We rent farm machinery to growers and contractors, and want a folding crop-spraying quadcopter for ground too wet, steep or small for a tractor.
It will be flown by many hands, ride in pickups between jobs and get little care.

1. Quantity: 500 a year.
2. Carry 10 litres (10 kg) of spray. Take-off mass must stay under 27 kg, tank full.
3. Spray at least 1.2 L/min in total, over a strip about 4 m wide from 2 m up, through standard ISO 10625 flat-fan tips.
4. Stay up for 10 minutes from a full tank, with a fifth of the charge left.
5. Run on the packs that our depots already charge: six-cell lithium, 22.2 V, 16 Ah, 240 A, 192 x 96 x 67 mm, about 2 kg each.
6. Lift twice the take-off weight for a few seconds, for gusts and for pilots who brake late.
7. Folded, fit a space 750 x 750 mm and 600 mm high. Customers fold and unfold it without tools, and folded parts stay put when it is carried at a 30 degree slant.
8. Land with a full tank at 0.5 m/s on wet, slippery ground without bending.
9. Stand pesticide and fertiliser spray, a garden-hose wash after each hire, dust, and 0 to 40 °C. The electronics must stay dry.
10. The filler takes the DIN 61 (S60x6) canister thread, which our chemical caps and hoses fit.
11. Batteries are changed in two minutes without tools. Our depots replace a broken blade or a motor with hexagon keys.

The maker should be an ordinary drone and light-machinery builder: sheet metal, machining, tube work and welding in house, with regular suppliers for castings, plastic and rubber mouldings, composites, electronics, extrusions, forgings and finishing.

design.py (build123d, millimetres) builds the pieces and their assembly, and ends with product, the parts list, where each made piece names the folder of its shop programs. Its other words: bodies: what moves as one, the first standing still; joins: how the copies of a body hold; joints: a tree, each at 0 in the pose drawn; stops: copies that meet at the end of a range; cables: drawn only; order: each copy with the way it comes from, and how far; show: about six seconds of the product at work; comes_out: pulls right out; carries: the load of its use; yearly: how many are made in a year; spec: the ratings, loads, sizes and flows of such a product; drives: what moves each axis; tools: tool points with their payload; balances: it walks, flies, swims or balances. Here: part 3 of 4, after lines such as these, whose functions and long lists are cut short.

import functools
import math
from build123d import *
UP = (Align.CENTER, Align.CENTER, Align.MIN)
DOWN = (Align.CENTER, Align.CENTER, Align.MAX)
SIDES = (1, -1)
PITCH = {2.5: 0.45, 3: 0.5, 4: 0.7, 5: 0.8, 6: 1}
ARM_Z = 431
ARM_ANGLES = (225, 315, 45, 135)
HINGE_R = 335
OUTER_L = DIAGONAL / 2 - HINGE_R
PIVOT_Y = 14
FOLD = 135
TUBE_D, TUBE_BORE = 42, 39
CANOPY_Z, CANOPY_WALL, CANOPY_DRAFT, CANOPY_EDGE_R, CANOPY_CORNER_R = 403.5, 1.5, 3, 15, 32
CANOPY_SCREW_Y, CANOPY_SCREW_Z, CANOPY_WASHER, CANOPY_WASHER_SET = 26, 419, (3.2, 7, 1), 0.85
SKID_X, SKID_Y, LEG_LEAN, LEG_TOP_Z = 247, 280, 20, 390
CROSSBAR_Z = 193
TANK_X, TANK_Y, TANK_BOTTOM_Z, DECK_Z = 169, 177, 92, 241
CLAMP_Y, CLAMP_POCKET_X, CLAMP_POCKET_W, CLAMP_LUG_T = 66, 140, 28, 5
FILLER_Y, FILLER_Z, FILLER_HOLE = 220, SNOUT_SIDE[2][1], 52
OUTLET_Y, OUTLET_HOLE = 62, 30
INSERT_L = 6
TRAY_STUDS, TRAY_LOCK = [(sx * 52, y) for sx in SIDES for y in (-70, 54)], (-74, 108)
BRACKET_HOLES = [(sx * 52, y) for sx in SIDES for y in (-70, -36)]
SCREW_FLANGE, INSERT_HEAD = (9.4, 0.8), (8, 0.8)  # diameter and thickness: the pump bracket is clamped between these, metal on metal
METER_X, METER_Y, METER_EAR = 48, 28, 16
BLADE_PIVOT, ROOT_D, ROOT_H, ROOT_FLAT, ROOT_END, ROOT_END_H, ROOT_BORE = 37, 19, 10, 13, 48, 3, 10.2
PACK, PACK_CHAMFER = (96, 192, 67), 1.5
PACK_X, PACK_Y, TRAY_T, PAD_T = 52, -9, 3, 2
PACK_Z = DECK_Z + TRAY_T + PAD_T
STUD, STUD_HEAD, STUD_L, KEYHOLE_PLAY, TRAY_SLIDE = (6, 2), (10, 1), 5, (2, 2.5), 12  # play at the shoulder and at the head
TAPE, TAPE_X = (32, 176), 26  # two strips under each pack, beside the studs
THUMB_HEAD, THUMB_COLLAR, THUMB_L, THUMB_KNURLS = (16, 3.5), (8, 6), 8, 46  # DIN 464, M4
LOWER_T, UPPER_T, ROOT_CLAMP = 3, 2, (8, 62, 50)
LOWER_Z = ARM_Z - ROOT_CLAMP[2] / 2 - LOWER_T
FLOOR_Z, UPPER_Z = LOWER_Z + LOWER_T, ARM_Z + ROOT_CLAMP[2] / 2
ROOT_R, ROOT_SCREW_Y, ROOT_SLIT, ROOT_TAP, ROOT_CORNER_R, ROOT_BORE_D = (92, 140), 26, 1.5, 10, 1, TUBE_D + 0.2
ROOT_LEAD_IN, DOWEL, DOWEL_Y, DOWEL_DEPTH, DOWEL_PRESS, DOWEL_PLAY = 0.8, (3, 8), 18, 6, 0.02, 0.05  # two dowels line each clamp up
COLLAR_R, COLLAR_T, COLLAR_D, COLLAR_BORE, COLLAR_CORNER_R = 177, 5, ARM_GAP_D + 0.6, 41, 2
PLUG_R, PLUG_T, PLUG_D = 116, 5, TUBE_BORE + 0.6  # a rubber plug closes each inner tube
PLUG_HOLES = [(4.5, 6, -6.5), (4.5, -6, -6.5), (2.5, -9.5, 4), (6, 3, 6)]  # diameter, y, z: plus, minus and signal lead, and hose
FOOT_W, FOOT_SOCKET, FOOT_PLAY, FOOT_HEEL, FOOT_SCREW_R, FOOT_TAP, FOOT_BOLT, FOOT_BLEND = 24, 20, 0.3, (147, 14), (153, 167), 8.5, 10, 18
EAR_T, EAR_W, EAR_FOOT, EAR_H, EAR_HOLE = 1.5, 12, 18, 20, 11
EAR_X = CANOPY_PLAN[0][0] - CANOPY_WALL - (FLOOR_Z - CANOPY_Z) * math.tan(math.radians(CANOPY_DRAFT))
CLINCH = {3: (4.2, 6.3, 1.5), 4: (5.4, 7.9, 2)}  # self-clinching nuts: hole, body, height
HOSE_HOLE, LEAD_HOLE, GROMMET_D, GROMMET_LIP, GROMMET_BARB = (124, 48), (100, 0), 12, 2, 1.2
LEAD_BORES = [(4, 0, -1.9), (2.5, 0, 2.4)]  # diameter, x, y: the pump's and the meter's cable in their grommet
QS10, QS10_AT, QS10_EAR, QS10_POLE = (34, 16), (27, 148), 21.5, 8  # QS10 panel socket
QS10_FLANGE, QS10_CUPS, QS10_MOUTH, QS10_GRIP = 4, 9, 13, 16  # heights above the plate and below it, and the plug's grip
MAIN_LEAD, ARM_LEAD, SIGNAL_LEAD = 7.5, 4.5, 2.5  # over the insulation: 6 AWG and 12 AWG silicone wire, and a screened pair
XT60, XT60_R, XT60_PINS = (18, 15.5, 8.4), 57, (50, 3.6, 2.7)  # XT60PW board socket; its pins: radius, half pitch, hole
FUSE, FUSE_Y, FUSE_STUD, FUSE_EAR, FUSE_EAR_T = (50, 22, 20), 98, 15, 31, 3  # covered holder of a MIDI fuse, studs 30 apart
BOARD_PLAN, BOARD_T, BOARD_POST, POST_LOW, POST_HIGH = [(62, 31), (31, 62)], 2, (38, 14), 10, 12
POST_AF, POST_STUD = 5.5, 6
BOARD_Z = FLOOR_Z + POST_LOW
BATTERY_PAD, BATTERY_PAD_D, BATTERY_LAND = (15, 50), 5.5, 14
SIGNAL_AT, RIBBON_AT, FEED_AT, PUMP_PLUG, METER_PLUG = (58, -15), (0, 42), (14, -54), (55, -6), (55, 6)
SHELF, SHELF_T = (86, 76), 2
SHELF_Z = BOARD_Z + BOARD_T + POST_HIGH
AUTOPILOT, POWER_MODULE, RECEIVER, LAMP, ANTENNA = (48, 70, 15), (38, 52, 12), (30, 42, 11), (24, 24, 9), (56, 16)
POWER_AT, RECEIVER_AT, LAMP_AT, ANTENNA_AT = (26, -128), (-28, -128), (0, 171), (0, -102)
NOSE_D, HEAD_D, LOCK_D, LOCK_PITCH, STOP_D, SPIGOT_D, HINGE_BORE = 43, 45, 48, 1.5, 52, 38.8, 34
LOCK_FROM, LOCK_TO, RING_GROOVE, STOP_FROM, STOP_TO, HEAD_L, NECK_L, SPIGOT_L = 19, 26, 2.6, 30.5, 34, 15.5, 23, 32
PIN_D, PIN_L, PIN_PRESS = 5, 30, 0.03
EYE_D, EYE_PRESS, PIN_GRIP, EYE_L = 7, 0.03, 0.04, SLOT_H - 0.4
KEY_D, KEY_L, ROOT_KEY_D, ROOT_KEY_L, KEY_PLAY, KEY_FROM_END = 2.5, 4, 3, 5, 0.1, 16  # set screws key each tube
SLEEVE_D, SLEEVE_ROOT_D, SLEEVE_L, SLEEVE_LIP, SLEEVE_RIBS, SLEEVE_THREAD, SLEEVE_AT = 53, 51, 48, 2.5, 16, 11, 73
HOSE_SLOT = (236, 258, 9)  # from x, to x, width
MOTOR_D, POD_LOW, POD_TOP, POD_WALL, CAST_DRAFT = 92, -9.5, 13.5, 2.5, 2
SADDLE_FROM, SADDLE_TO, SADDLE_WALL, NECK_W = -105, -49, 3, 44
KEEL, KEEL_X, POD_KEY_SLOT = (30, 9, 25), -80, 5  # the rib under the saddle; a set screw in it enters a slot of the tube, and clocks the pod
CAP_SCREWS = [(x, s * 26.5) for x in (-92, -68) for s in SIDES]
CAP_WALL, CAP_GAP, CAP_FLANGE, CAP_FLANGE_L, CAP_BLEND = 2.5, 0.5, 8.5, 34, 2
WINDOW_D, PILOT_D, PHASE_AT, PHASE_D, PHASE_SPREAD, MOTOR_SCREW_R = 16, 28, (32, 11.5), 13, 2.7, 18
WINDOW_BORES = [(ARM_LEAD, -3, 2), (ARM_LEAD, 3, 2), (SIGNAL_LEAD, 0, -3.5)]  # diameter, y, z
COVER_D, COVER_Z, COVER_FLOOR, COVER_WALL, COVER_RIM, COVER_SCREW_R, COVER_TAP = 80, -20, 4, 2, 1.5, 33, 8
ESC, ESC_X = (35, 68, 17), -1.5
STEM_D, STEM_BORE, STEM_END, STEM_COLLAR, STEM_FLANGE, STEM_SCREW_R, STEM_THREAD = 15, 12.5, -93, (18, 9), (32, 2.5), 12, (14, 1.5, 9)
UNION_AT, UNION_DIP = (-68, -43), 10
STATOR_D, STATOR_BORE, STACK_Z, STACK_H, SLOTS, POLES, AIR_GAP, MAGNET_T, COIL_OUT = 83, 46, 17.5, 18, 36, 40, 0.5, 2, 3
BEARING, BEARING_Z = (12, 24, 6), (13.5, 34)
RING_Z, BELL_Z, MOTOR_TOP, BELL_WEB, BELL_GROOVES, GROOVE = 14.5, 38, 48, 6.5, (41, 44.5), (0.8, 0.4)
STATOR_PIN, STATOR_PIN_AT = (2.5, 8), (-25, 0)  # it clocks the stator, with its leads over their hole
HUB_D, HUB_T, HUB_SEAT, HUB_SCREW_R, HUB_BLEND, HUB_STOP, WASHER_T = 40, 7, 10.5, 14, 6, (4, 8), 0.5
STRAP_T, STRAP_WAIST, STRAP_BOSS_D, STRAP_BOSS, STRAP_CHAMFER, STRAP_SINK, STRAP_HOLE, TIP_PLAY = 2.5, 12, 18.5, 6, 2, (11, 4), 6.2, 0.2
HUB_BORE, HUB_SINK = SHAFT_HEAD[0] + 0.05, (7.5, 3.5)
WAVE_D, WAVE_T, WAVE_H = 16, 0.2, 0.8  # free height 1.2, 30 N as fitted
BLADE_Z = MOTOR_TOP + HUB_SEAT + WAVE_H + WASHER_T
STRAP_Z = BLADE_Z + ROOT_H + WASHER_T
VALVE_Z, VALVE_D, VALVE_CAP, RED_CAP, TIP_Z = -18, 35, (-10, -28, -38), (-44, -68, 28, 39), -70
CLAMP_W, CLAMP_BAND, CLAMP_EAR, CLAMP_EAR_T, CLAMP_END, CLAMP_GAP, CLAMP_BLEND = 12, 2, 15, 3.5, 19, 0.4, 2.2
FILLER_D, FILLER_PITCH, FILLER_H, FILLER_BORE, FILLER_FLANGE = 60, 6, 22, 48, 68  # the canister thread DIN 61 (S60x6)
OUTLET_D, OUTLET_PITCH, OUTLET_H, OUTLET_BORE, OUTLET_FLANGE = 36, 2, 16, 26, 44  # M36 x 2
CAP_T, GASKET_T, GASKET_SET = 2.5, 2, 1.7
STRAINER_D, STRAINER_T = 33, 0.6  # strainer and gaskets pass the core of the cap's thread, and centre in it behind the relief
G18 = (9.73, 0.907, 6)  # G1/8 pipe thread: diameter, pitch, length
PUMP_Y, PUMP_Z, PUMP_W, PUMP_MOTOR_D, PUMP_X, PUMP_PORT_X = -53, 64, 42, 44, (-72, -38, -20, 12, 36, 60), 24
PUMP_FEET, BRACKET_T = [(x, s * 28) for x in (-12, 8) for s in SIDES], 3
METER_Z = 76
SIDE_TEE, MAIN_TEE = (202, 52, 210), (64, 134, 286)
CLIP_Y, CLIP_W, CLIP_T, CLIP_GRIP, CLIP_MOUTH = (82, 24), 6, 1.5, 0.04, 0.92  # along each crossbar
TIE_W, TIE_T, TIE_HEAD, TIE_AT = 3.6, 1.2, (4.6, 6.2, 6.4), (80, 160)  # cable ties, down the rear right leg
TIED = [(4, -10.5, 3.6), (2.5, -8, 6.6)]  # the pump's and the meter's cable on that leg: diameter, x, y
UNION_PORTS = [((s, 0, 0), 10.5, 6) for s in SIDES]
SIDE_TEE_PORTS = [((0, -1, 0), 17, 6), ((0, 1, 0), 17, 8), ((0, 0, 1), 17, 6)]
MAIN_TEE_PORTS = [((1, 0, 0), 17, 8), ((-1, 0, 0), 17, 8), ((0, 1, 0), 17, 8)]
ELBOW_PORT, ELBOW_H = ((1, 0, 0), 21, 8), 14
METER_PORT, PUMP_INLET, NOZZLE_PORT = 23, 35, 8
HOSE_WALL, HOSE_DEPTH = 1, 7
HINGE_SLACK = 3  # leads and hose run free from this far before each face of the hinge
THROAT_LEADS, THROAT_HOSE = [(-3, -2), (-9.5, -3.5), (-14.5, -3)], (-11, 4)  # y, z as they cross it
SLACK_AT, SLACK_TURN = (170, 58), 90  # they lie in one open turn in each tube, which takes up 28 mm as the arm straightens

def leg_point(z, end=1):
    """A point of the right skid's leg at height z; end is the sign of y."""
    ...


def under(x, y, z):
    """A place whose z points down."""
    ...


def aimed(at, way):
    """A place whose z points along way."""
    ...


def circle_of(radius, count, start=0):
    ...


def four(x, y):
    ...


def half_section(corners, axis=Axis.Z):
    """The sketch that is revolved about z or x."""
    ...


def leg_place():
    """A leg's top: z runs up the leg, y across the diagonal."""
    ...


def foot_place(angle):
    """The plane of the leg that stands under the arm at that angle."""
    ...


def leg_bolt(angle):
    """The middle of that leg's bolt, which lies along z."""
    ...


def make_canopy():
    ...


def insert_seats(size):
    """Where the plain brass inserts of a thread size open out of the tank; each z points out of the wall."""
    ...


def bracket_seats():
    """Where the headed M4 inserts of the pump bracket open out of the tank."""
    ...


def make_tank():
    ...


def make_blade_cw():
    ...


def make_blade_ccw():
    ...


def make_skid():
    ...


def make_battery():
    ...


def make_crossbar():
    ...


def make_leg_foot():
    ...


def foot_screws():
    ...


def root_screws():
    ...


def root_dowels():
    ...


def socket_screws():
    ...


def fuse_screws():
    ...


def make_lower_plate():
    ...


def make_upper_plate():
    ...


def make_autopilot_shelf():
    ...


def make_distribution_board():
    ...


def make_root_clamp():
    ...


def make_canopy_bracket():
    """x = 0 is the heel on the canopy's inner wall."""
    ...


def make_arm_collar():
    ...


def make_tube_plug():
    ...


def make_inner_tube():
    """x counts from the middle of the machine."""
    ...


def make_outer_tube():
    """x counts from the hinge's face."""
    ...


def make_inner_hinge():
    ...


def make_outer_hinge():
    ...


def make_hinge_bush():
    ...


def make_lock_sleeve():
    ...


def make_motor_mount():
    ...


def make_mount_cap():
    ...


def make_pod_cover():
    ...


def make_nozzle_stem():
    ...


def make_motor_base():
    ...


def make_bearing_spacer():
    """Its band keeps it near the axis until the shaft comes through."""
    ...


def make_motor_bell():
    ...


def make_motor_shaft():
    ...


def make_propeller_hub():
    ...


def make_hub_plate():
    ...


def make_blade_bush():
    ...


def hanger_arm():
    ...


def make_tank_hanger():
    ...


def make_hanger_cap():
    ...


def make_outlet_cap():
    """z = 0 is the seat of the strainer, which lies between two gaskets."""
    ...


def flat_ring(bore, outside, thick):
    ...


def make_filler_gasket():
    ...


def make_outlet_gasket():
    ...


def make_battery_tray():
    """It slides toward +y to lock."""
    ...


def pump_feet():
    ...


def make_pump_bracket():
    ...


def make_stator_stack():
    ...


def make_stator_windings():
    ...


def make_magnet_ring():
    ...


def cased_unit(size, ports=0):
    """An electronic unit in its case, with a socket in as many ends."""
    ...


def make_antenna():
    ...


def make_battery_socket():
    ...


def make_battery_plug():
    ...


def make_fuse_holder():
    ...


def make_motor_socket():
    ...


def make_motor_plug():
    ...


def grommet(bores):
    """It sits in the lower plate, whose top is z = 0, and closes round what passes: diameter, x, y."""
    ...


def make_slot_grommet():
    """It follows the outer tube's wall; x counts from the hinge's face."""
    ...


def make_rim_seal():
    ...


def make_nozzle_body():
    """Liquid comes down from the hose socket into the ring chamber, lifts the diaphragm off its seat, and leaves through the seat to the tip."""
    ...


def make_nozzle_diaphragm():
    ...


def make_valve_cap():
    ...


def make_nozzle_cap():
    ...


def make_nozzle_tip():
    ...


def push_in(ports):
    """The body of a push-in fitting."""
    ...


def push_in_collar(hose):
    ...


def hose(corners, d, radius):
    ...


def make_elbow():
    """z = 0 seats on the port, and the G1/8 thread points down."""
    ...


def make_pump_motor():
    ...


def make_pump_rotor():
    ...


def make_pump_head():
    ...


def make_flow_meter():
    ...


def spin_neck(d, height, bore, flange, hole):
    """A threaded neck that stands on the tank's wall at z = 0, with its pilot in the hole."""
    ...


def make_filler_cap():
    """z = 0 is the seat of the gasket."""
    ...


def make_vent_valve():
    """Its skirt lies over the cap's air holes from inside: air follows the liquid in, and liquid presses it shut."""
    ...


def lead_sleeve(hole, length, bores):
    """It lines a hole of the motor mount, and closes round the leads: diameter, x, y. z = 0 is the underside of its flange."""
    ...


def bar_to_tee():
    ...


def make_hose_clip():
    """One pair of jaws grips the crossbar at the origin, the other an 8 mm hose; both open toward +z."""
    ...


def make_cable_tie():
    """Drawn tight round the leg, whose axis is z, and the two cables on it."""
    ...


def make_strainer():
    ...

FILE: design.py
# Standard parts
def screw(kind, size, length):
    """ISO 4762 cap, ISO 7380 button, ISO 7380-2 flanged button, ISO 10642 countersunk and ISO 4026 set screws."""
    r = size / 2
    cap, button, sunk = {3: 2.75, 4: 3.5}.get(size), {3: 2.85, 4: 3.8, 5: 4.75, 6: 5.25}.get(size), 1.12 * size
    head = {"cap": lambda: [(r, 0), (cap, 0), (cap, size, 0.1 * size), (0, size)],
            "button": lambda: [(r, 0), (button, 0), (button, 0.08 * size), (0.9 * button, 0.22 * size),
                               (0.7 * button, 0.41 * size), (0.42 * button, 0.55 * size), (0, 0.55 * size)],
            "flanged": lambda: [(r, 0), (SCREW_FLANGE[0] / 2, 0), (SCREW_FLANGE[0] / 2, SCREW_FLANGE[1]), (0.95 * button, SCREW_FLANGE[1]),
                                (0.7 * button, 0.41 * size), (0.42 * button, 0.55 * size), (0, 0.55 * size)],
            "sunk": lambda: [(r, r - sunk), (sunk, 0), (0, 0)], "set": lambda: [(r, 0), (0, 0)]}[kind]()
    with BuildPart() as part:
        revolve(half_section([(0, -length), (r, -length, 0.12 * size), *head]), Axis.Z)
        with BuildSketch(Plane.XY.offset(head[-1][1])):
            RegularPolygon({"cap": 0.39, "set": 0.25}.get(kind, 0.32) * size, 6, major_radius=False)
        extrude(amount=-0.4 * size, mode=Mode.SUBTRACT)
    return part.part


def make_lock_nut():
    with BuildPart() as nut:
        with BuildSketch():
            RegularPolygon(3.5, 6, major_radius=False)
        extrude(amount=3.2)
        Cylinder(3.2, 5, align=UP)
        Cylinder(2, 5, align=UP, mode=Mode.SUBTRACT)
    return nut.part


def standoff(length, stud=0):
    """An M3 hexagon standoff, tapped right through, or tapped from above with a stud below."""
    with BuildPart() as post:
        Cylinder(0.59 * POST_AF, length, align=UP)
        chamfer(post.edges().filter_by(GeomType.CIRCLE), 0.08 * POST_AF)
        with BuildSketch():
            RegularPolygon(POST_AF / 2, 6, major_radius=False, rotation=30)
        extrude(amount=length, mode=Mode.INTERSECT)
        with Locations((0, 0, length)):
            Cylinder(1.5, stud or length, align=DOWN, mode=Mode.SUBTRACT)
        if stud:
            core, undercut = 1.5 - 0.65 * PITCH[3], -1.5 * PITCH[3]
            revolve(half_section([(0, -stud), (1.5, -stud, 0.3), (1.5, undercut), (core, undercut), (core, 0), (0, 0)]), Axis.Z)
    return post.part


def dowel(d, length):
    with BuildPart() as pin:
        revolve(half_section([(0, 0), (d / 2, 0, d / 10), (d / 2, length, d / 10), (0, length)]), Axis.Z)
    return pin.part


def make_tray_stud():
    """z = 0 is the underside of its shoulder."""
    (d, high), (head, thick) = STUD, STUD_HEAD
    with BuildPart() as stud:
        revolve(half_section([(0, -STUD_L), (2, -STUD_L, 0.4), (2, 0), (d / 2, 0), (d / 2, high), (head / 2, high, 0.3),
                              (head / 2, high + thick, 0.3), (0, high + thick)]), Axis.Z)
        with BuildSketch(Plane.XY.offset(high + thick)):
            RegularPolygon(1.25, 6, major_radius=False)
        extrude(amount=-2, mode=Mode.SUBTRACT)
    return stud.part


def make_thumb_screw():
    (head, thick), (collar, high) = THUMB_HEAD, THUMB_COLLAR
    with BuildPart() as thumb:
        revolve(half_section([(0, -THUMB_L), (2, -THUMB_L, 0.4), (2, 0), (collar / 2, 0), (collar / 2, high), (head / 2, high, 0.4),
                              (head / 2, high + thick, 0.4), (0, high + thick)]), Axis.Z)
        with Locations((0, 0, high)), PolarLocations(head / 2, THUMB_KNURLS):
            Box(0.6, 0.6, thick, rotation=(0, 0, 45), align=UP, mode=Mode.SUBTRACT)
    return thumb.part


def clinch_nut(size):
    hole, body, height = CLINCH[size]
    with BuildPart() as nut:
        revolve(half_section([(size / 2, -0.9), (hole / 2, -0.9), (hole / 2, 0), (body / 2, 0), (body / 2, height), (size / 2, height)]), Axis.Z)
    return nut.part


def make_wave_spring():
    rise = (WAVE_H - WAVE_T) / 2
    with BuildPart() as spring:
        rims = [Edge.make_spline([(x, y, rise + rise * math.cos(3 * math.atan2(y, x))) for x, y in circle_of(d / 2, 36)], periodic=True)
                for d in (ROOT_BORE, WAVE_D)]
        extrude(Face.make_surface_from_curves(*rims), amount=WAVE_T, dir=(0, 0, 1))
    return spring.part


def insert(size, head=None):
    with BuildPart() as part:
        Cylinder((size + 1) / 2, INSERT_L, align=DOWN)
        if head:
            Cylinder(head[0] / 2, head[1], align=DOWN)
        Cylinder(size / 2, INSERT_L, align=DOWN, mode=Mode.SUBTRACT)
    return part.part


def make_o_ring():
    with BuildPart() as ring:
        Torus(HEAD_D / 2 + 1, 1)
    return ring.part


def pad(size, thick):
    with BuildPart() as part:
        with BuildSketch():
            RectangleRounded(*size, 3)
        extrude(amount=thick)
    return part.part


def make_valve_spring():
    return flat_ring(6, 7.6, -VALVE_CAP[2] - 2 - 22)


# Places
ARMS = range(4)
INNER = [Rot(0, 0, a) * Pos(0, 0, ARM_Z) for a in ARM_ANGLES]
HINGE = [p * Pos(HINGE_R, 0) for p in INNER]
PIVOT = [p * Pos(0, PIVOT_Y) for p in HINGE]
OUTER = [p * Rot(0, 0, FOLD) * Pos(0, -PIVOT_Y) for p in PIVOT]
POD = [p * Pos(OUTER_L, 0) for p in OUTER]
BLADE = [p * Pos(0, s * BLADE_PIVOT, BLADE_Z) * Rot(0, 0, 180) for p in POD for s in SIDES]
NOZZLE = [p * Pos(0, 0, STEM_END) for p in POD]
VALVE = [p * Pos(0, 0, VALVE_Z) * Rot(0, -90, 0) for p in NOZZLE]
UNION = [p * Pos(UNION_AT[0], 0, UNION_AT[1]) * Rot(0, UNION_DIP, 0) for p in POD]
ROOT = [p * Pos(r, 0) for p in INNER for r in ROOT_R]
FOOT = [foot_place(a) for a in ARM_ANGLES]
LEG_BOLT = [leg_bolt(a) for a in ARM_ANGLES]
CABLE_LEG = foot_place(45) * leg_place()
HALVES = [Rot(0, 0, 0), Rot(0, 0, 180)]
EAR = [p * Pos(EAR_X, s * CANOPY_SCREW_Y, FLOOR_Z) for p in HALVES for s in SIDES]
EAR_WALL = [p * Rot(0, 90 - CANOPY_DRAFT, 0) * Pos(FLOOR_Z - CANOPY_SCREW_Z, 0) for p in EAR]
BAR = [p * Pos(leg_point(CROSSBAR_Z).X, 0, CROSSBAR_Z) for p in HALVES]
CLAMP = [p * Pos(0, s * CLAMP_Y) for p in BAR for s in SIDES]
CLIP = [p * Pos(0, y) * Rot(0, -math.degrees(math.atan2(bar_to_tee().Z, bar_to_tee().X)), 0) for p, y in zip(BAR, CLIP_Y)]
MOTOR_SOCKET = [Rot(0, 0, a) * Pos(XT60_R, 0, BOARD_Z + BOARD_T) for a in ARM_ANGLES]
BATTERY_SOCKET = [Pos(s * QS10_AT[0], QS10_AT[1], FLOOR_Z) for s in SIDES]
FILLER = Pos(0, FILLER_Y, FILLER_Z + FILLER_H + GASKET_SET)
OUTLET_SEAT = TANK_BOTTOM_Z - OUTLET_H - 2 * GASKET_SET - STRAINER_T
PUMP = Pos(0, PUMP_Y, PUMP_Z)
ELBOW = [under(0, OUTLET_Y, OUTLET_SEAT - G18[2] - 1) * Rot(0, 0, 90), PUMP * Pos(PUMP_PORT_X, -PUMP_W / 2) * Rot(90, 0, 0)]
TEE = [Pos(s * SIDE_TEE[0], s * SIDE_TEE[1], SIDE_TEE[2]) for s in SIDES]
FLIP, TO_X, PAD_SET = Rot(180, 0, 0), Rot(0, 90, 0), 0.5
AUTOPILOT_Z = SHELF_Z + SHELF_T + 2
WINDOW = [p * Plane((SADDLE_TO + 0.4, 0, 0), x_dir=(0, -1, 0), z_dir=(-1, 0, 0)).location for p in POD]
PHASES = circle_of(PHASE_SPREAD, 3, 90)


def mouths(places, ports, hose):
    return [p * aimed(Vector(way) * length, way) for p in places for way, length, d in ports if d == hose]


def seated(place, port, back=0):
    """The point where a hose bottoms in a port, or one further out along it."""
    way, length, _ = port
    return (place * Pos(Vector(way) * (length - HOSE_DEPTH + back))).position


def make_suction_hose():
    elbow, inlet = ELBOW[0] * Pos(0, 0, ELBOW_H), PUMP_Y + PUMP_INLET
    return hose([seated(elbow, ELBOW_PORT), seated(elbow, ELBOW_PORT, 20),
                 (PUMP_PORT_X, inlet + 12, PUMP_Z), (PUMP_PORT_X, inlet - HOSE_DEPTH, PUMP_Z)], 8, 20)


def make_delivery_hose():
    elbow, inlet = ELBOW[1] * Pos(0, 0, ELBOW_H), METER_Y - METER_PORT
    return hose([seated(elbow, ELBOW_PORT), seated(elbow, ELBOW_PORT, 42), (80, -40, PUMP_Z),
                 (METER_X, inlet - 15, METER_Z), (METER_X, inlet + HOSE_DEPTH, METER_Z)], 8, 24)


def make_riser_hose():
    x, _, z = MAIN_TEE
    return hose([(METER_X, METER_Y + METER_PORT - HOSE_DEPTH, METER_Z), (METER_X, 100, METER_Z),
                 (x, 186, 152), (x, 186, z), seated(Pos(MAIN_TEE), MAIN_TEE_PORTS[2])], 8, 24)


def make_left_hose():
    (_, y, z), (x, _, low) = MAIN_TEE, SIDE_TEE
    return hose([seated(Pos(MAIN_TEE), MAIN_TEE_PORTS[1]), (-20, y, z), (-150, 122, 294),
                 (-196, 70, 262), (-x, 0, low), seated(TEE[1], SIDE_TEE_PORTS[1])], 8, 40)


def make_right_hose():
    (_, y, z), (x, _, low) = MAIN_TEE, SIDE_TEE
    return hose([seated(Pos(MAIN_TEE), MAIN_TEE_PORTS[0]), (160, y, z), (x, 112, low), seated(TEE[0], SIDE_TEE_PORTS[1])], 8, 24)


def make_nozzle_hose():
    union = Pos(UNION_AT[0], 0, UNION_AT[1]) * Rot(0, UNION_DIP, 0)
    return hose([seated(union, UNION_PORTS[0]), (0, 0, UNION_AT[1] + UNION_AT[0] * math.tan(math.radians(UNION_DIP))),
                 (0, 0, STEM_END + NOZZLE_PORT - HOSE_DEPTH)], 6, 18)


if __name__ == "__main__":
    skid, crossbar, leg_foot, root_clamp = make_skid(), make_crossbar(), make_leg_foot(), make_root_clamp()
    canopy_bracket, hanger, hanger_cap = make_canopy_bracket(), make_tank_hanger(), make_hanger_cap()
    inner_tube, outer_tube, inner_hinge, outer_hinge = make_inner_tube(), make_outer_tube(), make_inner_hinge(), make_outer_hinge()
    hinge_pin, hinge_bush, lock_sleeve, arm_collar = dowel(PIN_D, PIN_L), make_hinge_bush(), make_lock_sleeve(), make_arm_collar()
    root_dowel, stator_pin, tube_plug, bearing_spacer = dowel(*DOWEL), dowel(*STATOR_PIN), make_tube_plug(), make_bearing_spacer()
    motor_mount, mount_cap, pod_cover, nozzle_stem = make_motor_mount(), make_mount_cap(), make_pod_cover(), make_nozzle_stem()
    motor_base, motor_bell, motor_shaft = make_motor_base(), make_motor_bell(), make_motor_shaft()
    propeller_hub, hub_plate, blade_bush = make_propeller_hub(), make_hub_plate(), make_blade_bush()
    blade_cw, blade_ccw = make_blade_cw(), make_blade_ccw()
    stack, windings, magnet_ring = make_stator_stack(), make_stator_windings(), make_magnet_ring()
    controller, thermal_pad = cased_unit(ESC), pad((ESC[0] - 5, ESC[1] - 8), PAD_SET)
    inner_ring, outer_ring, shim = flat_ring(BEARING[0], 15.8, BEARING[2]), flat_ring(16.4, BEARING[1], BEARING[2]), flat_ring(12.1, 15, 1.5)
    end_washer, blade_washer = flat_ring(5.3, 15, 1), flat_ring(ROOT_BORE, 18, WASHER_T)
    nozzle_body, diaphragm, valve_spring, valve_cap = make_nozzle_body(), make_nozzle_diaphragm(), make_valve_spring(), make_valve_cap()
    nozzle_cap, nozzle_tip, tip_seal = make_nozzle_cap(), make_nozzle_tip(), flat_ring(4.4, 17, 2)
    union, side_tee, elbow, collar_6 = push_in(UNION_PORTS), push_in(SIDE_TEE_PORTS), make_elbow(), push_in_collar(6)
    collar_8, hose_grommet, slot_grommet, o_ring = push_in_collar(8), grommet([(6, 0, 0)]), make_slot_grommet(), make_o_ring()
    nozzle_hose, hose_clip, canopy_washer = make_nozzle_hose(), make_hose_clip(), flat_ring(*CANOPY_WASHER)
    window_sleeve, phase_sleeve = lead_sleeve(WINDOW_D, 5, WINDOW_BORES), lead_sleeve(PHASE_D, POD_WALL, [(ARM_LEAD, x, -y) for x, y in PHASES])
    battery, tape, tray_stud, battery_socket = make_battery(), pad(TAPE, PAD_T), make_tray_stud(), make_battery_socket()
    battery_plug, motor_socket, motor_plug = make_battery_plug(), make_motor_socket(), make_motor_plug()
    wave_spring, outlet_gasket, cable_tie = make_wave_spring(), make_outlet_gasket(), make_cable_tie()
    button_3x6, button_3x8, button_4x10, button_4x12, button_4x35, button_5x10, button_6x20 = (screw("button", *s)
            for s in ((3, 6), (3, 8), (4, 10), (4, 12), (4, 35), (5, 10), (6, 20)))
    cap_3x8, cap_3x16, cap_4x10, cap_4x30 = screw("cap", 3, 8), screw("cap", 3, 16), screw("cap", 4, 10), screw("cap", 4, 30)
    sunk_3x10, key, root_key = screw("sunk", 3, 10), screw("set", KEY_D, KEY_L), screw("set", ROOT_KEY_D, ROOT_KEY_L)
    nut_4, insert_3, insert_4 = make_lock_nut(), insert(3), insert(4)
    flanged_4x8, headed_insert = screw("flanged", 4, 8), insert(4, INSERT_HEAD)
    clinch_3, clinch_4, low_post, high_post = clinch_nut(3), clinch_nut(4), standoff(POST_LOW), standoff(POST_HIGH, POST_STUD)

    assembly = Compound(children=[
        Pos(0, 0, LOWER_Z) * make_lower_plate(),  # Lower plate-1
        Pos(0, 0, UPPER_Z) * make_upper_plate(),  # Upper plate-1
        Pos() * make_canopy(),  # Canopy-1
        Pos(0, 0, LOWER_Z) * make_rim_seal(),  # Rim seal-1
        *[p * root_clamp for p in ROOT],  # Root clamp
        *[Pos(x, y, LOWER_Z) * root_dowel for x, y in root_dowels()],  # Root dowel
        *[under(x, y, LOWER_Z) * button_4x10 for x, y in root_screws()],  # Root screw
        *[p * Pos(0, -ROOT_SCREW_Y, UPPER_Z + UPPER_T - ARM_Z) * button_4x10 for p in ROOT],  # Upper plate screw
        *[p * Pos(0, ROOT_SCREW_Y, UPPER_Z + UPPER_T - ARM_Z) * button_4x35 for p in ROOT],  # Pinch screw
        *[p * Pos(0, 0, TUBE_BORE / 2 + ROOT_KEY_L) * root_key for p in ROOT],  # Root key
        *[p * canopy_bracket for p in EAR],  # Canopy bracket
        *[p * clinch_3 for ear, wall in zip(EAR, EAR_WALL) for p in (ear * Pos(-EAR_HOLE, 0, EAR_T), wall * under(0, 0, -EAR_T))],  # Clinch nut
        *[p * under(-EAR_HOLE, 0, -LOWER_T) * button_3x6 for p in EAR],  # Bracket screw
        *[p * Pos(0, 0, CANOPY_WALL) * canopy_washer for p in EAR_WALL],  # Canopy washer
        *[p * Pos(0, 0, CANOPY_WALL + CANOPY_WASHER_SET) * button_3x6 for p in EAR_WALL],  # Canopy screw
        *[Pos(x, y, FLOOR_Z) * hose_grommet for x, y in four(*HOSE_HOLE)],  # Hose grommet
        Pos(*LEAD_HOLE, FLOOR_Z) * grommet(LEAD_BORES),  # Cable grommet-1
        *[Pos(x, y, FLOOR_Z) * low_post for x, y in four(*BOARD_POST)],  # Board post
        *[under(x, y, LOWER_Z) * button_3x8 for x, y in four(*BOARD_POST)],  # Post screw
        Pos(0, 0, BOARD_Z) * make_distribution_board(),  # Distribution board-1
        *[p * motor_socket for p in MOTOR_SOCKET],  # Motor socket
        *[p * motor_plug for p in MOTOR_SOCKET],  # Motor plug
        *[Pos(x, y, BOARD_Z + BOARD_T) * high_post for x, y in four(*BOARD_POST)],  # Shelf post
        Pos(0, 0, SHELF_Z) * make_autopilot_shelf(),  # Autopilot shelf-1
        *[Pos(x, y, SHELF_Z + SHELF_T) * button_3x6 for x, y in four(*BOARD_POST)],  # Shelf screw
        Pos(0, 0, SHELF_Z + SHELF_T) * pad((AUTOPILOT[0] - 6, AUTOPILOT[1] - 10), 2),  # Damping pad-1
        Pos(0, 0, AUTOPILOT_Z) * cased_unit(AUTOPILOT, 2),  # Flight controller-1
        Pos(*POWER_AT, FLOOR_Z) * cased_unit(POWER_MODULE, 1),  # Power module-1
        Pos(*RECEIVER_AT, FLOOR_Z) * cased_unit(RECEIVER, 1),  # Receiver-1
        Pos(*LAMP_AT, FLOOR_Z) * cased_unit(LAMP),  # Status lamp-1
        Pos(*ANTENNA_AT, UPPER_Z + UPPER_T) * make_antenna(),  # Satellite antenna-1
        *[p * battery_socket for p in BATTERY_SOCKET],  # Battery socket
        *[under(x, y, LOWER_Z) * button_3x6 for x, y in socket_screws()],  # Socket screw
        *[p * battery_plug for p in BATTERY_SOCKET],  # Battery plug
        Pos(0, FUSE_Y, FLOOR_Z) * make_fuse_holder(),  # Main fuse-1
        *[Pos(x, y, FLOOR_Z + FUSE_EAR_T) * button_4x12 for x, y in fuse_screws()],  # Holder screw
        *[under(x, y, LOWER_Z) * nut_4 for x, y in fuse_screws()],  # Holder nut
        *[p * skid for p in HALVES],  # Skid
        *[p * crossbar for p in BAR],  # Crossbar
        *[p * leg_foot for p in FOOT],  # Leg foot
        *[Pos(x, y, FLOOR_Z) * button_4x10 for x, y in foot_screws()],  # Foot screw
        *[p * Pos(0, 0, FOOT_W / 2) * cap_4x30 for p in LEG_BOLT],  # Leg bolt
        *[p * under(0, 0, -FOOT_W / 2) * nut_4 for p in LEG_BOLT],  # Leg nut
        *[CABLE_LEG * Pos(0, 0, -down) * cable_tie for down in TIE_AT],  # Cable tie
        Pos() * make_tank(),  # Tank-1
        *[p * insert_4 for p in insert_seats(4)],  # Large insert
        *[p * insert_3 for p in insert_seats(3)],  # Small insert
        *[p * headed_insert for p in bracket_seats()],  # Headed insert
        *[p * hanger for p in CLAMP],  # Tank hanger
        *[p * FLIP * hanger_cap for p in CLAMP],  # Hanger cap
        *[p * under(-hanger_arm(), 0, CLAMP_GAP) * button_4x10 for p in CLAMP],  # Tank screw
        *[p * under(s * CLAMP_EAR, 0, -CLAMP_EAR_T) * cap_3x8 for p in CLAMP for s in SIDES],  # Hanger screw
        Pos(0, FILLER_Y, FILLER_Z) * spin_neck(FILLER_D, FILLER_H, FILLER_BORE, FILLER_FLANGE, FILLER_HOLE),  # Filler neck-1
        under(0, OUTLET_Y, TANK_BOTTOM_Z) * spin_neck(OUTLET_D, OUTLET_H, OUTLET_BORE, OUTLET_FLANGE, OUTLET_HOLE),  # Outlet neck-1
        FILLER * make_filler_cap(),  # Filler cap-1
        FILLER * make_vent_valve(),  # Vent valve-1
        FILLER * Pos(0, 0, -GASKET_T) * make_filler_gasket(),  # Filler gasket-1
        under(0, OUTLET_Y, OUTLET_SEAT) * make_outlet_cap(),  # Outlet cap-1
        Pos(0, OUTLET_Y, OUTLET_SEAT + GASKET_SET) * make_strainer(),  # Strainer-1
        *[Pos(0, OUTLET_Y, OUTLET_SEAT + GASKET_SET + z) * outlet_gasket for z in (-GASKET_T, STRAINER_T)],  # Outlet gasket
        Pos(0, 0, TANK_BOTTOM_Z - BRACKET_T) * make_pump_bracket(),  # Pump bracket-1
        *[Pos(x, y, TANK_BOTTOM_Z) * clinch_4 for x, y in pump_feet()],  # Pump nut
        *[under(x, y, TANK_BOTTOM_Z - BRACKET_T) * flanged_4x8 for x, y in BRACKET_HOLES],  # Pump bracket screw
        PUMP * make_pump_head(),  # Pump head-1
        PUMP * make_pump_motor(),  # Pump motor-1
        PUMP * make_pump_rotor(),  # Pump rotor-1
        *[under(x, y, PUMP_Z + PUMP_W / 2) * button_4x10 for x, y in pump_feet()],  # Pump screw
        Pos(METER_X, METER_Y, METER_Z) * make_flow_meter(),  # Flow meter-1
        *[under(METER_X + s * METER_EAR, METER_Y, TANK_BOTTOM_Z - 2) * button_3x6 for s in SIDES],  # Meter screw
        *[p * elbow for p in ELBOW],  # Elbow
        *[p * collar_8 for p in mouths([e * Pos(0, 0, ELBOW_H) for e in ELBOW], [ELBOW_PORT], 8)],  # Elbow collar
        Pos(MAIN_TEE) * push_in(MAIN_TEE_PORTS),  # Main tee-1
        *[p * collar_8 for p in mouths([Pos(MAIN_TEE)], MAIN_TEE_PORTS, 8)],  # Main tee collar
        *[p * side_tee for p in TEE],  # Side tee
        *[p * collar_8 for p in mouths(TEE, SIDE_TEE_PORTS, 8)],  # Side tee inlet collar
        *[p * collar_6 for p in mouths(TEE, SIDE_TEE_PORTS, 6)],  # Side tee outlet collar
        Pos(0, 0, DECK_Z) * make_battery_tray(),  # Battery tray-1
        *[Pos(x, y, DECK_Z) * tray_stud for x, y in TRAY_STUDS],  # Tray stud
        Pos(*TRAY_LOCK, DECK_Z + TRAY_T) * make_thumb_screw(),  # Tray screw-1
        *[Pos(s * PACK_X + e * TAPE_X, PACK_Y, DECK_Z + TRAY_T) * tape for s in SIDES for e in SIDES],  # Battery pad
        *[Pos(s * PACK_X, PACK_Y, PACK_Z) * battery for s in SIDES],  # Battery
        *[p * inner_tube for p in INNER],  # Inner tube
        *[p * Pos(COLLAR_R, 0) * Plane.YZ.location * arm_collar for p in INNER],  # Arm collar
        *[p * Pos(PLUG_R, 0) * Plane.YZ.location * tube_plug for p in INNER],  # Tube plug
        *[p * inner_hinge for p in HINGE],  # Inner hinge
        *[p * Pos(-LOCK_TO - RING_GROOVE / 2, 0) * TO_X * o_ring for p in HINGE],  # Sleeve O-ring
        *[p * Pos(-STOP_TO - KEY_FROM_END, 0) * turn * Pos(0, 0, TUBE_D / 2 - 0.2) * key for p in HINGE for turn in (Pos(), FLIP)],  # Inner key
        *[p * Pos(0, 0, -PIN_L / 2) * hinge_pin for p in PIVOT],  # Hinge pin
        *[p * outer_hinge for p in OUTER],  # Outer hinge
        *[p * Pos(0, 0, -EYE_L / 2) * hinge_bush for p in PIVOT],  # Hinge bush
        *[p * outer_tube for p in OUTER],  # Outer tube
        *[p * slot_grommet for p in OUTER],  # Slot grommet
        *[p * Pos(NECK_L + KEY_FROM_END, 0) * turn * Pos(0, 0, TUBE_D / 2 - 0.2) * key for p in OUTER for turn in (Pos(), FLIP)],  # Outer key
        *[p * Pos(SLEEVE_AT, 0) * TO_X * lock_sleeve for p in OUTER],  # Lock sleeve
        *[p * motor_mount for p in POD],  # Motor mount
        *[p * under(KEEL_X, 0, -TUBE_BORE / 2 - ROOT_KEY_L) * root_key for p in POD],  # Pod key
        *[p * window_sleeve for p in WINDOW],  # Lead sleeve
        *[p * under(*PHASE_AT, POD_TOP - POD_WALL) * phase_sleeve for p in POD],  # Phase sleeve
        *[p * mount_cap for p in POD],  # Mount cap

        *[p * Pos(x, y, CAP_FLANGE) * cap_3x16 for p in POD for x, y in CAP_SCREWS],  # Mount screw
        *[p * pod_cover for p in POD],  # Pod cover
        *[p * under(x, y, COVER_Z) * sunk_3x10 for p in POD for x, y in circle_of(COVER_SCREW_R, 4, 45)],  # Cover screw
        *[p * Pos(ESC_X, 0, COVER_Z + COVER_FLOOR) * thermal_pad for p in POD],  # Thermal pad
        *[p * Pos(ESC_X, 0, COVER_Z + COVER_FLOOR + PAD_SET) * controller for p in POD],  # Speed controller
        *[p * motor_base for p in POD],  # Motor base
        *[p * under(x, y, POD_TOP - POD_WALL) * cap_4x10 for p in POD for x, y in circle_of(MOTOR_SCREW_R, 4, 45)],  # Motor screw
        *[p * Pos(*STATOR_PIN_AT, POD_TOP) * stator_pin for p in POD],  # Stator pin
        *[p * stack for p in POD],  # Stator stack
        *[p * windings for p in POD],  # Stator windings
        *[p * magnet_ring for p in POD],  # Magnet ring
        *[p * Pos(0, 0, z) * outer_ring for p in POD for z in BEARING_Z],  # Bearing outer ring
        *[p * Pos(0, 0, z) * inner_ring for p in POD for z in BEARING_Z],  # Bearing inner ring
        *[p * Pos(0, 0, BEARING_Z[0] + BEARING[2]) * bearing_spacer for p in POD],  # Bearing spacer
        *[p * Pos(0, 0, BEARING_Z[1] + BEARING[2]) * shim for p in POD],  # Motor shim
        *[p * motor_bell for p in POD],  # Motor bell
        *[p * motor_shaft for p in POD],  # Motor shaft
        *[p * under(0, 0, BEARING_Z[0]) * end_washer for p in POD],  # Shaft washer
        *[p * under(0, 0, BEARING_Z[0] - 1) * button_5x10 for p in POD],  # Shaft screw
        *[p * Pos(0, 0, MOTOR_TOP) * propeller_hub for p in POD],  # Propeller hub
        *[p * Pos(x, y, MOTOR_TOP + HUB_T - HUB_SINK[1]) * cap_4x10 for p in POD for x, y in circle_of(HUB_SCREW_R, 4, 45)],  # Hub screw
        *[p * Pos(0, 0, STRAP_Z) * hub_plate for p in POD],  # Hub plate
        *[p * Pos(0, 0, -WASHER_T - WAVE_H) * blade_bush for p in BLADE],  # Blade bush
        *[p * Pos(0, 0, z) * blade_washer for p in BLADE for z in (-WASHER_T, ROOT_H)],  # Blade washer
        *[p * Pos(0, 0, -WASHER_T - WAVE_H) * wave_spring for p in BLADE],  # Wave spring washer
        *[p * Pos(0, 0, STRAP_Z + STRAP_BOSS - STRAP_SINK[1] - BLADE_Z) * button_6x20 for p in BLADE],  # Blade bolt
        *[p * blade_cw for p in BLADE[0:2] + BLADE[4:6]],  # Clockwise blade
        *[p * blade_ccw for p in BLADE[2:4] + BLADE[6:8]],  # Anticlockwise blade
        *[p * nozzle_stem for p in POD],  # Nozzle stem
        *[p * under(x, y, COVER_Z - STEM_FLANGE[1]) * button_3x6 for p in POD for x, y in circle_of(STEM_SCREW_R, 3)],  # Stem screw
        *[p * nozzle_body for p in NOZZLE],  # Nozzle body
        *[p * diaphragm for p in VALVE],  # Nozzle diaphragm
        *[p * Pos(0, 0, 22) * valve_spring for p in VALVE],  # Nozzle spring
        *[p * valve_cap for p in VALVE],  # Nozzle valve cap
        *[p * Pos(0, 0, RED_CAP[0] - 16) * tip_seal for p in NOZZLE],  # Nozzle seal
        *[p * nozzle_tip for p in NOZZLE],  # Nozzle tip
        *[p * nozzle_cap for p in NOZZLE],  # Nozzle cap
        *[p * union for p in UNION],  # Hose union
        *[p * collar_6 for p in mouths(UNION, UNION_PORTS, 6)],  # Union collar
        *[p * nozzle_hose for p in POD],  # Nozzle hose
        Pos() * make_suction_hose(),  # Suction hose-1
        Pos() * make_delivery_hose(),  # Delivery hose-1
        Pos() * make_riser_hose(),  # Riser hose-1
        Pos() * make_left_hose(),  # Left hose-1
        Pos() * make_right_hose(),  # Right hose-1
        *[p * hose_clip for p in CLIP],  # Hose clip
    ])


HOSE_WHITE, COLLAR_BLUE = "#eeeeee plastic", "#3c38b4 plastic"


def spot(place, *at):
    return [round(v, 2) for v in (place * Pos(*at)).position]


def way_of(place, *way):
    return [round(v, 5) for v in (place * Pos(*way)).position - place.position]


def run(body, corners, radius, place=Pos()):
    """A cable's way along straight runs, with a bend of that radius at each corner."""
    points = [(place * Pos(*c)).position for c in corners]
    ways = [(b - a).normalized() for a, b in zip(points, points[1:])]
    stations = [(points[0], ways[0])]
    for corner, before, after in zip(points[1:], ways, ways[1:]):
        reach = radius * math.tan(math.radians(before.get_angle(after)) / 2)
        stations += [(corner - before * reach, before), (corner + after * reach, after)]
    stations.append((points[-1], ways[-1]))
    kept = [s for s, later in zip(stations, stations[1:]) if (later[0] - s[0]).length > 1.5] + stations[-1:]
    return [[body, [round(v, 2) for v in p], [round(v, 4) for v in w]] for p, w in kept]


def cable(d, finish, *runs):
    return {"d": d, "finish": finish, "through": [station for r in runs for station in r]}


def slack_turn(start, y, z, quarters=4):
    """The corners of an open turn about a tube's axis."""
    return [tuple((Rot(90 * i, 0, 0) * Pos(start + SLACK_TURN * i / 4, y, z)).position) for i in range(quarters + 1)]


def arm_cables(k):
    arm, sx, sy = f"arm {k + 1}", *(math.copysign(1, v) for v in way_of(INNER[k], 1, 0, 0)[:2])
    plug_z, mouth_x = BOARD_Z + BOARD_T + XT60[2] / 2 - ARM_Z, XT60_R + XT60[0] / 2 + 8
    esc_z, esc_end = COVER_Z + COVER_FLOOR + PAD_SET + ESC[2] / 2, OUTER_L + ESC_X - ESC[0] / 2
    to_hinge = lambda hole, across: [(PLUG_R - 8, *hole), (PLUG_R + PLUG_T + 8, *hole), *slack_turn(SLACK_AT[0], *across),
                                     (HINGE_R - HINGE_SLACK, *across)]
    from_hinge = lambda across: [(HINGE_SLACK, *across), *slack_turn(SLACK_AT[1], *across, 5)]
    starts = [(mouth_x, XT60_PINS[1], plug_z), (mouth_x, -XT60_PINS[1], plug_z), (*SIGNAL_AT, plug_z + 2)]
    leads = []
    for start, (d, *hole), across, (_, *window) in zip(starts, PLUG_HOLES, THROAT_LEADS, WINDOW_BORES):
        end_z = esc_z + window[1]
        inner = run("frame", [start, (start[0] + 6, *start[1:]), *to_hinge(hole, across)], 3.2 * d, INNER[k])
        outer = run(arm, [*from_hinge(across), (222, window[0], 5 + window[1]), (OUTER_L - 62, *window), (OUTER_L - 38, *window),
                          (esc_end - 5, window[0], end_z), (esc_end, window[0], end_z)], 3.2 * d, OUTER[k])
        leads.append(cable(d, "black rubber", inner, outer))
    # The phase leads are long enough to let the cover down by 20 mm and part their plugs
    phases = [cable(ARM_LEAD, "black rubber", run(arm, [(ESC_X + ESC[0] / 2, -ESC[1] / 4, z), (x, -ESC[1] / 4, z), (x, y, z),
                                                        (x, y, STACK_Z - COIL_OUT)], 3.01 * ARM_LEAD, POD[k]))
              for (dx, dy), step in zip(PHASES, (-1, 1, 0)) for x, y, z in [(PHASE_AT[0] + dx, PHASE_AT[1] + dy, esc_z - 1 + step * ARM_LEAD)]]
    x, y, z = sx * SIDE_TEE[0], sx * SIDE_TEE[1], SIDE_TEE[2]
    tee = [(x, y - 12, z), (x, y - 44, z), (x - sx * 5, y - 44, z + 44)] if sy < 0 else [(x, y, z + 12), (x, y, z + 34)]
    hole, across = (sx * HOSE_HOLE[0], sy * HOSE_HOLE[1]), THROAT_HOSE
    climb = run("frame", [*tee, (*hole, 310), (*hole, ARM_Z + 6), (sx * 84, sy * 20, ARM_Z + 7), (sx * 46, sy * 20, ARM_Z + 7),
                          (sx * 46, sy * 46, ARM_Z + 6), *[tuple(spot(INNER[k], *p)) for p in to_hinge(PLUG_HOLES[3][1:], across)]], 18.5)
    slot, mouth = (HOSE_SLOT[0] + HOSE_SLOT[1]) / 2, UNION_PORTS[0][1] - 5
    down = run(arm, [tuple(spot(OUTER[k], *p)) for p in (*from_hinge(across), (200, -3, -9), (slot - 19, 0, -8))]
               + [tuple(spot(UNION[k], x, 0, 0)) for x in (-23, -mouth)], 18.5)
    return [*leads, *phases, cable(6, HOSE_WHITE, climb, down)]


def frame_cables():
    lead = lambda d, finish, corners: cable(d, finish, run("frame", corners, 3.02 * d))
    back, (sx, sy), top, port = PACK_Y + PACK[1] / 2, QS10_AT, BOARD_Z + BOARD_T, AUTOPILOT_Z + AUTOPILOT[2] / 2
    end, plug, cup = AUTOPILOT[1] / 2 - 1, FLOOR_Z - QS10_MOUTH - QS10_GRIP, FLOOR_Z + QS10_CUPS
    inner, outer, (pump, meter) = sx - QS10_POLE, sx + QS10_POLE, [(LEAD_HOLE[0] + x, LEAD_HOLE[1] + y) for _, x, y in LEAD_BORES]
    down_leg = [[tuple(spot(CABLE_LEG, x, y, -down)) for down in (TIE_AT[0] - 25, TIE_AT[1] + 25)] for _, x, y in TIED]
    over_fuse = [(0, FUSE_Y + s * (FUSE[1] / 2 + 5), FLOOR_Z + FUSE[2] + 3) for s in (-1, 1)]
    return [
        *[lead(MAIN_LEAD, "black rubber", [(x, back, 294), (x, y, 294), (x, y, 354), (-pole, sy, 354), (-pole, sy, plug)])
          for x, y, pole in ((-72, 120, outer), (-63, 114, inner))],
        *[lead(MAIN_LEAD, "black rubber", [(74, back, 294 - 4 * s), (74, 118, 294 - 4 * s), (124 + 4 * s, 118, 294 - 4 * s),
                                           (124 + 4 * s, 118, 350 + 4 * s), (pole, sy, 350 + 4 * s), (pole, sy, plug)])
          for s, pole in zip(SIDES, (outer, inner))],
        *[lead(MAIN_LEAD, colour, [(s * inner, sy, cup), (s * inner, sy, 441), (s * 4.5, 118, 441), (s * 4.5, 84, 441),
                                   *[(s * BATTERY_PAD[0], BATTERY_PAD[1], z) for z in (441, top)]])
          for s, colour in ((1, "red rubber"), (-1, "black rubber"))],
        *[lead(MAIN_LEAD, "red rubber", [(s * outer, sy, cup), (s * outer, sy, 449), (s * FUSE_STUD, FUSE_Y, 449),
                                         (s * FUSE_STUD, FUSE_Y, FLOOR_Z + FUSE[2])]) for s in SIDES],
        lead(1.5, "grey plastic", [(0, end, port - 1), (*RIBBON_AT, port - 1), (*RIBBON_AT, top + 6)]),
        lead(2, "black rubber", [(0, end, port + 2), (0, 50, port + 2), *over_fuse, (0, 136, FLOOR_Z + 6),
                                 (0, LAMP_AT[1] - LAMP[1] / 2, FLOOR_Z + 6)]),
        *[lead(2, colour, [(FEED_AT[0] + s * 1.25, FEED_AT[1], top + 7), (FEED_AT[0] + s * 1.25, FEED_AT[1], top + 18),
                           (POWER_AT[0] + 6 + s * 2.5, -88, FLOOR_Z + 6),
                           (POWER_AT[0] + 6 + s * 2.5, POWER_AT[1] + POWER_MODULE[1] / 2 - 1, FLOOR_Z + 6)])
          for s, colour in ((1, "red rubber"), (-1, "black rubber"))],
        lead(3, "black rubber", [(6, -end, port), (6, -62, port), (POWER_AT[0] - 6, -90, FLOOR_Z + 6),
                                 (POWER_AT[0] - 6, POWER_AT[1] + POWER_MODULE[1] / 2 - 1, FLOOR_Z + 6)]),
        lead(2.5, "grey plastic", [(-8, -end, port), (-8, -62, port), (RECEIVER_AT[0], -92, FLOOR_Z + 5.5),
                                   (RECEIVER_AT[0], RECEIVER_AT[1] + RECEIVER[1] / 2 - 1, FLOOR_Z + 5.5)]),
        lead(2.5, "black rubber", [(0, ANTENNA_AT[1] + ANTENNA[0] / 2, UPPER_Z + 7), (0, -24, UPPER_Z + 7), (0, -24, AUTOPILOT_Z + AUTOPILOT[2])]),
        lead(4, "black rubber", [(*PUMP_PLUG, top + 7), (*PUMP_PLUG, top + 21), (*pump, top + 21), (*pump, 385),
                                 (LEAD_HOLE[0], 110, 385), *down_leg[0], (135, 180, 130), (-30, 130, 62),
                                 (-55, 0, PUMP_Z), (-55, PUMP_Y + PUMP_MOTOR_D / 2, PUMP_Z)]),
        lead(2.5, "black rubber", [(*METER_PLUG, top + 6), (*METER_PLUG, top + 16), (*meter, top + 16), (*meter, 391),
                                   (LEAD_HOLE[0] - 4, 110, 391), *down_leg[1], (130, 175, 132),
                                   (80, 90, 56), (METER_X, METER_Y, 56), (METER_X, METER_Y, METER_Z - 7)]),
    ]


def made(material, finish, **more):
    return {"material": material, "finish": finish, **more}


def bought(name, finish=None, material=None, grams=None, **more):
    return {"bought": name, **{k: v for k, v in (("finish", finish), ("material", material), ("grams", grams)) if v}, **more}


def thread(male, d, pitch, start, end):
    return {"male": male, "d": d, "pitch": pitch, "from": list(start), "to": list(end)}


def each(name, count):
    return [f"{name}-{i + 1}" for i in range(count)]


def of_arm(k, *names, per=1):
    return [f"{name}-{k * per + i + 1}" for name in names for i in range(per)]


def blade_of(k, i):
    return f"{'Anticlockwise' if k % 2 else 'Clockwise'} blade-{k // 2 * 2 + i + 1}"


def put(copies, way=None, travel=30):
    return {"put": [copies] if isinstance(copies, str) else copies, **({"from": list(way), "travel": travel} if way else {})}


def group(name, *steps):
    return {"group": name, "steps": list(steps)}


ABOVE, BELOW = (0, 0, 1), (0, 0, -1)
NOZZLE_PARTS = ("Nozzle body", "Nozzle diaphragm", "Nozzle spring", "Nozzle valve cap", "Nozzle seal", "Nozzle tip", "Nozzle cap")


def arm_order(k):
    one, n = lambda name: f"{name}-{k + 1}", k + 1
    out, along = way_of(INNER[k], 1, 0, 0), way_of(OUTER[k], 1, 0, 0)
    inward, back = [-v for v in out], [-v for v in along]
    bearing = lambda i: [f"Bearing outer ring-{2 * k + i}", f"Bearing inner ring-{2 * k + i}"]
    keys = lambda name: [put(copy, way, 12) for copy, way in zip(of_arm(k, name, per=2), (ABOVE, BELOW))]
    return [
        # The ring is bonded to the bell on the bench; the shaft then leads it over the stator, while a tube backs up the lower inner ring
        group(f"bell {n}", put(one("Motor bell")), put(one("Motor shaft"), ABOVE, 45), put(one("Magnet ring"), BELOW, 35)),
        group(f"motor {n}", put(one("Motor base")), put(one("Stator pin"), BELOW, 12), put(bearing(2), ABOVE, 15),
              put(one("Bearing spacer"), BELOW, 25), put(bearing(1), BELOW, 15),
              put(of_arm(k, "Stator stack", "Stator windings"), ABOVE, 35), put(one("Motor shim"), ABOVE, 10),
              put(f"@bell {n}", ABOVE, 40), put(one("Shaft washer"), BELOW, 10), put(one("Shaft screw"), BELOW, 15)),
        group(f"cover {n}", put(one("Pod cover")), put(one("Nozzle stem"), BELOW), put(of_arm(k, "Stem screw", per=3), BELOW, 12),
              put(one("Thermal pad"), ABOVE), put(one("Speed controller"), ABOVE)),
        group(f"pod {n}", put(one("Motor mount")), put(one("Lead sleeve"), back, 70), put(one("Phase sleeve"), BELOW),
              put(f"@motor {n}", ABOVE), put(of_arm(k, "Motor screw", per=4), BELOW, 45), put(f"@cover {n}", BELOW),
              put(of_arm(k, "Cover screw", per=4), BELOW, 15)),
        group(f"outer arm {n}", put(one("Outer hinge")), put(one("Hinge bush"), ABOVE, 35), put(one("Outer tube"), along, 40), *keys("Outer key"),
              put(one("Lock sleeve"), along, 250), put(one("Slot grommet"), BELOW, 10), put(f"@pod {n}", along, 70),
              put(one("Pod key"), BELOW, 12), put(one("Mount cap"), ABOVE, 40), put(of_arm(k, "Mount screw", per=4), ABOVE, 25)),
        group(f"arm {n}", put(one("Inner hinge")), put(one("Sleeve O-ring"), out, 40), put(one("Inner tube"), inward, 40),
              *keys("Inner key"), put(one("Arm collar"), inward, 105), put(one("Tube plug"), inward, 45),
              put(f"@outer arm {n}", out, 60), put(one("Hinge pin"), ABOVE, 45)),
        put(f"Root key-{2 * k + 1}", ABOVE, 12), put(f"@arm {n}", out, 110), put(f"Root key-{2 * k + 2}", ABOVE, 12), put(one("Motor plug"), out, 9),
    ]


def skid_order(side):
    feet = (2, 1) if side == 0 else (0, 3)
    steps = [put(f"Skid-{side + 1}"),
             put(f"Crossbar-{side + 1}", way_of(HALVES[side], math.sin(math.radians(LEG_LEAN)), 0, -math.cos(math.radians(LEG_LEAN))), 120)]
    for k in feet:
        steps += [put(f"Leg foot-{k + 1}", way_of(FOOT[k] * leg_place(), 0, 0, 1)),
                  put(f"Leg bolt-{k + 1}", way_of(LEG_BOLT[k], 0, 0, 1), 35), put(f"Leg nut-{k + 1}", way_of(LEG_BOLT[k], 0, 0, -1), 10)]
    return [group(f"skid {side + 1}", *steps), {"put": [f"@skid {side + 1}"], "path": [[0, 0, -10], [SIDES[side] * 160, 0, 0]]}]


def threaded(name):
    return {"put": [name], "in_place": "threaded"}


def deck_order():
    steps = [put("Lower plate-1"), {"put": ["Rim seal-1"], "in_place": "wound"}, put([*each("Hose grommet", 4), "Cable grommet-1"], ABOVE, 10)]
    for i in range(8):
        steps += [group(f"clamp {i + 1}", put(f"Root clamp-{i + 1}"), put(of_arm(i, "Root dowel", per=2), BELOW, 10)), put(f"@clamp {i + 1}", ABOVE)]
    steps.append(put(each("Root screw", 16), BELOW, 15))
    for i in range(4):
        steps += [group(f"bracket {i + 1}", put(f"Canopy bracket-{i + 1}"), put(f"Clinch nut-{2 * i + 1}", ABOVE, 25),
                        put(f"Clinch nut-{2 * i + 2}", way_of(EAR_WALL[i], 0, 0, -1), 20)), put(f"@bracket {i + 1}", ABOVE)]
    return [group("deck", *steps, put(each("Bracket screw", 4), BELOW, 10), put(each("Battery socket", 2), ABOVE),
                  put(each("Socket screw", 4), BELOW, 10), put("Main fuse-1", ABOVE), put(each("Holder screw", 2), ABOVE, 15),
                  put(each("Holder nut", 2), BELOW, 10), put(each("Board post", 4), ABOVE), put(each("Post screw", 4), BELOW, 12),
                  group("board", put("Distribution board-1"), put(each("Motor socket", 4), ABOVE, 15)), put("@board", ABOVE, 50),
                  put(each("Shelf post", 4), ABOVE), put("Autopilot shelf-1", ABOVE), put(each("Shelf screw", 4), ABOVE, 12),
                  put("Damping pad-1", ABOVE), put("Flight controller-1", ABOVE), put(["Power module-1", "Receiver-1", "Status lamp-1"], ABOVE)),
            put("@deck", ABOVE, 40), put(each("Foot screw", 8), ABOVE, 15)]


def tank_order():
    return [put("Tank-1"), put("Filler neck-1", ABOVE), put("Outlet neck-1", BELOW),
            put(each("Large insert", 4) + each("Headed insert", 4) + each("Small insert", 2), BELOW, 10), put(each("Large insert", 9)[4:], ABOVE, 10),
            put(each("Tray stud", 4), ABOVE, 12),
            group("outlet", put("Outlet cap-1"), put("Outlet gasket-1", ABOVE), put("Strainer-1", ABOVE), put("Outlet gasket-2", ABOVE),
                  put(["Elbow-1", "Elbow collar-1"], BELOW, 15)), put("@outlet", BELOW, 35),
            group("pump bracket", put("Pump bracket-1"), put(each("Pump nut", 4), ABOVE, 10)),
            put("@pump bracket", BELOW), put(each("Pump bracket screw", 4), BELOW, 12),
            group("pump", put(["Pump head-1", "Pump motor-1", "Pump rotor-1"]), put(["Elbow-2", "Elbow collar-2"], (0, -1, 0), 15)),
            put("@pump", BELOW), put(each("Pump screw", 4), BELOW, 50),
            put("Flow meter-1", BELOW), put(each("Meter screw", 2), BELOW, 30), threaded("Suction hose-1"), threaded("Delivery hose-1"),
            group("filler", put(["Filler cap-1", "Vent valve-1"]), put("Filler gasket-1", BELOW)), put("@filler", ABOVE)]


def build_order():
    order = [*tank_order(), put(each("Tank hanger", 4), BELOW, 20), put(each("Tank screw", 4), BELOW, 15), *skid_order(0),
             *skid_order(1), put(each("Hanger cap", 4), BELOW, 20), put(each("Hanger screw", 8), BELOW, 12),
             threaded("Riser hose-1"), put(["Main tee-1", *each("Main tee collar", 3)], (0, -1, 0), 12),
             threaded("Left hose-1"), threaded("Right hose-1"),
             *[put([f"Side tee-{i + 1}", f"Side tee inlet collar-{i + 1}", *of_arm(i, "Side tee outlet collar", per=2)], (0, -1, 0), 12)
               for i in range(2)],
             *[put(f"Hose clip-{i + 1}", way_of(CLIP[i], 0, 0, -1), 20) for i in range(2)], *deck_order(),
             {"put": each("Cable tie", 2), "in_place": "tied"}]
    for k in ARMS:
        order += arm_order(k)
    for k in ARMS:
        order += [threaded(f"Nozzle hose-{k + 1}"), put(of_arm(k, *NOZZLE_PARTS), BELOW),
                  put(of_arm(k, "Hose union") + of_arm(k, "Union collar", per=2), way_of(UNION[k], -1, 0, 0), 12)]
    return order + [put("Upper plate-1", ABOVE), put(each("Upper plate screw", 8) + each("Pinch screw", 8), ABOVE, 40),
                    put("Satellite antenna-1", ABOVE), put("Canopy-1", ABOVE, 90),
                    *[put(f"Canopy {name}-{i + 1}", way_of(EAR_WALL[i], 0, 0, 1), 10) for i in range(4) for name in ("washer", "screw")],
                    put(each("Propeller hub", 4), ABOVE), put(each("Hub screw", 16), ABOVE, 15),
                    put(each("Blade bush", 8), ABOVE, 15), put(each("Wave spring washer", 8), ABOVE, 15),
                    put(each("Blade washer", 16)[0::2], ABOVE, 15),
                    put(each("Clockwise blade", 4) + each("Anticlockwise blade", 4), ABOVE), put(each("Blade washer", 16)[1::2], ABOVE, 10),
                    put(each("Hub plate", 4), ABOVE, 10), put(each("Blade bolt", 8), ABOVE, 25),
                    group("battery", put("Battery tray-1"), put(each("Battery pad", 4), ABOVE, 10), put(each("Battery", 2), ABOVE, 10)),
                    {"put": ["@battery"], "path": [[0, -TRAY_SLIDE, 0], [0, 0, 6], [0, -320, 0]]}, put("Tray screw-1", ABOVE, 12),
                    {"put": each("Battery plug", 2), "path": [[0, 0, -30], [0, 250, 0]]}]


def arm_bodies(k):
    n = k + 1
    return {
        f"arm {n}": of_arm(k, "Outer hinge", "Outer tube", "Motor mount", "Lead sleeve", "Mount cap", "Pod cover", "Thermal pad", "Speed controller",
                           "Motor base", "Stator stack", "Stator windings", "Nozzle stem", "Hose union", "Nozzle hose", *NOZZLE_PARTS,
                           "Hinge bush", "Slot grommet", "Pod key", "Phase sleeve", "Stator pin")
        + of_arm(k, "Outer key", "Bearing outer ring", "Union collar", per=2) + of_arm(k, "Stem screw", per=3)
        + of_arm(k, "Mount screw", "Cover screw", "Motor screw", per=4),
        f"sleeve {n}": of_arm(k, "Lock sleeve"),
        f"rotor {n}": of_arm(k, "Magnet ring", "Motor shim", "Motor bell", "Motor shaft", "Shaft washer", "Shaft screw", "Propeller hub", "Hub plate")
        + of_arm(k, "Bearing spacer") + of_arm(k, "Bearing inner ring", "Blade bush", "Wave spring washer", "Blade bolt", per=2)
        + of_arm(k, "Hub screw", "Blade washer", per=4),
        **{f"blade {n}{side}": [blade_of(k, i)] for i, side in enumerate("ab")},
    }
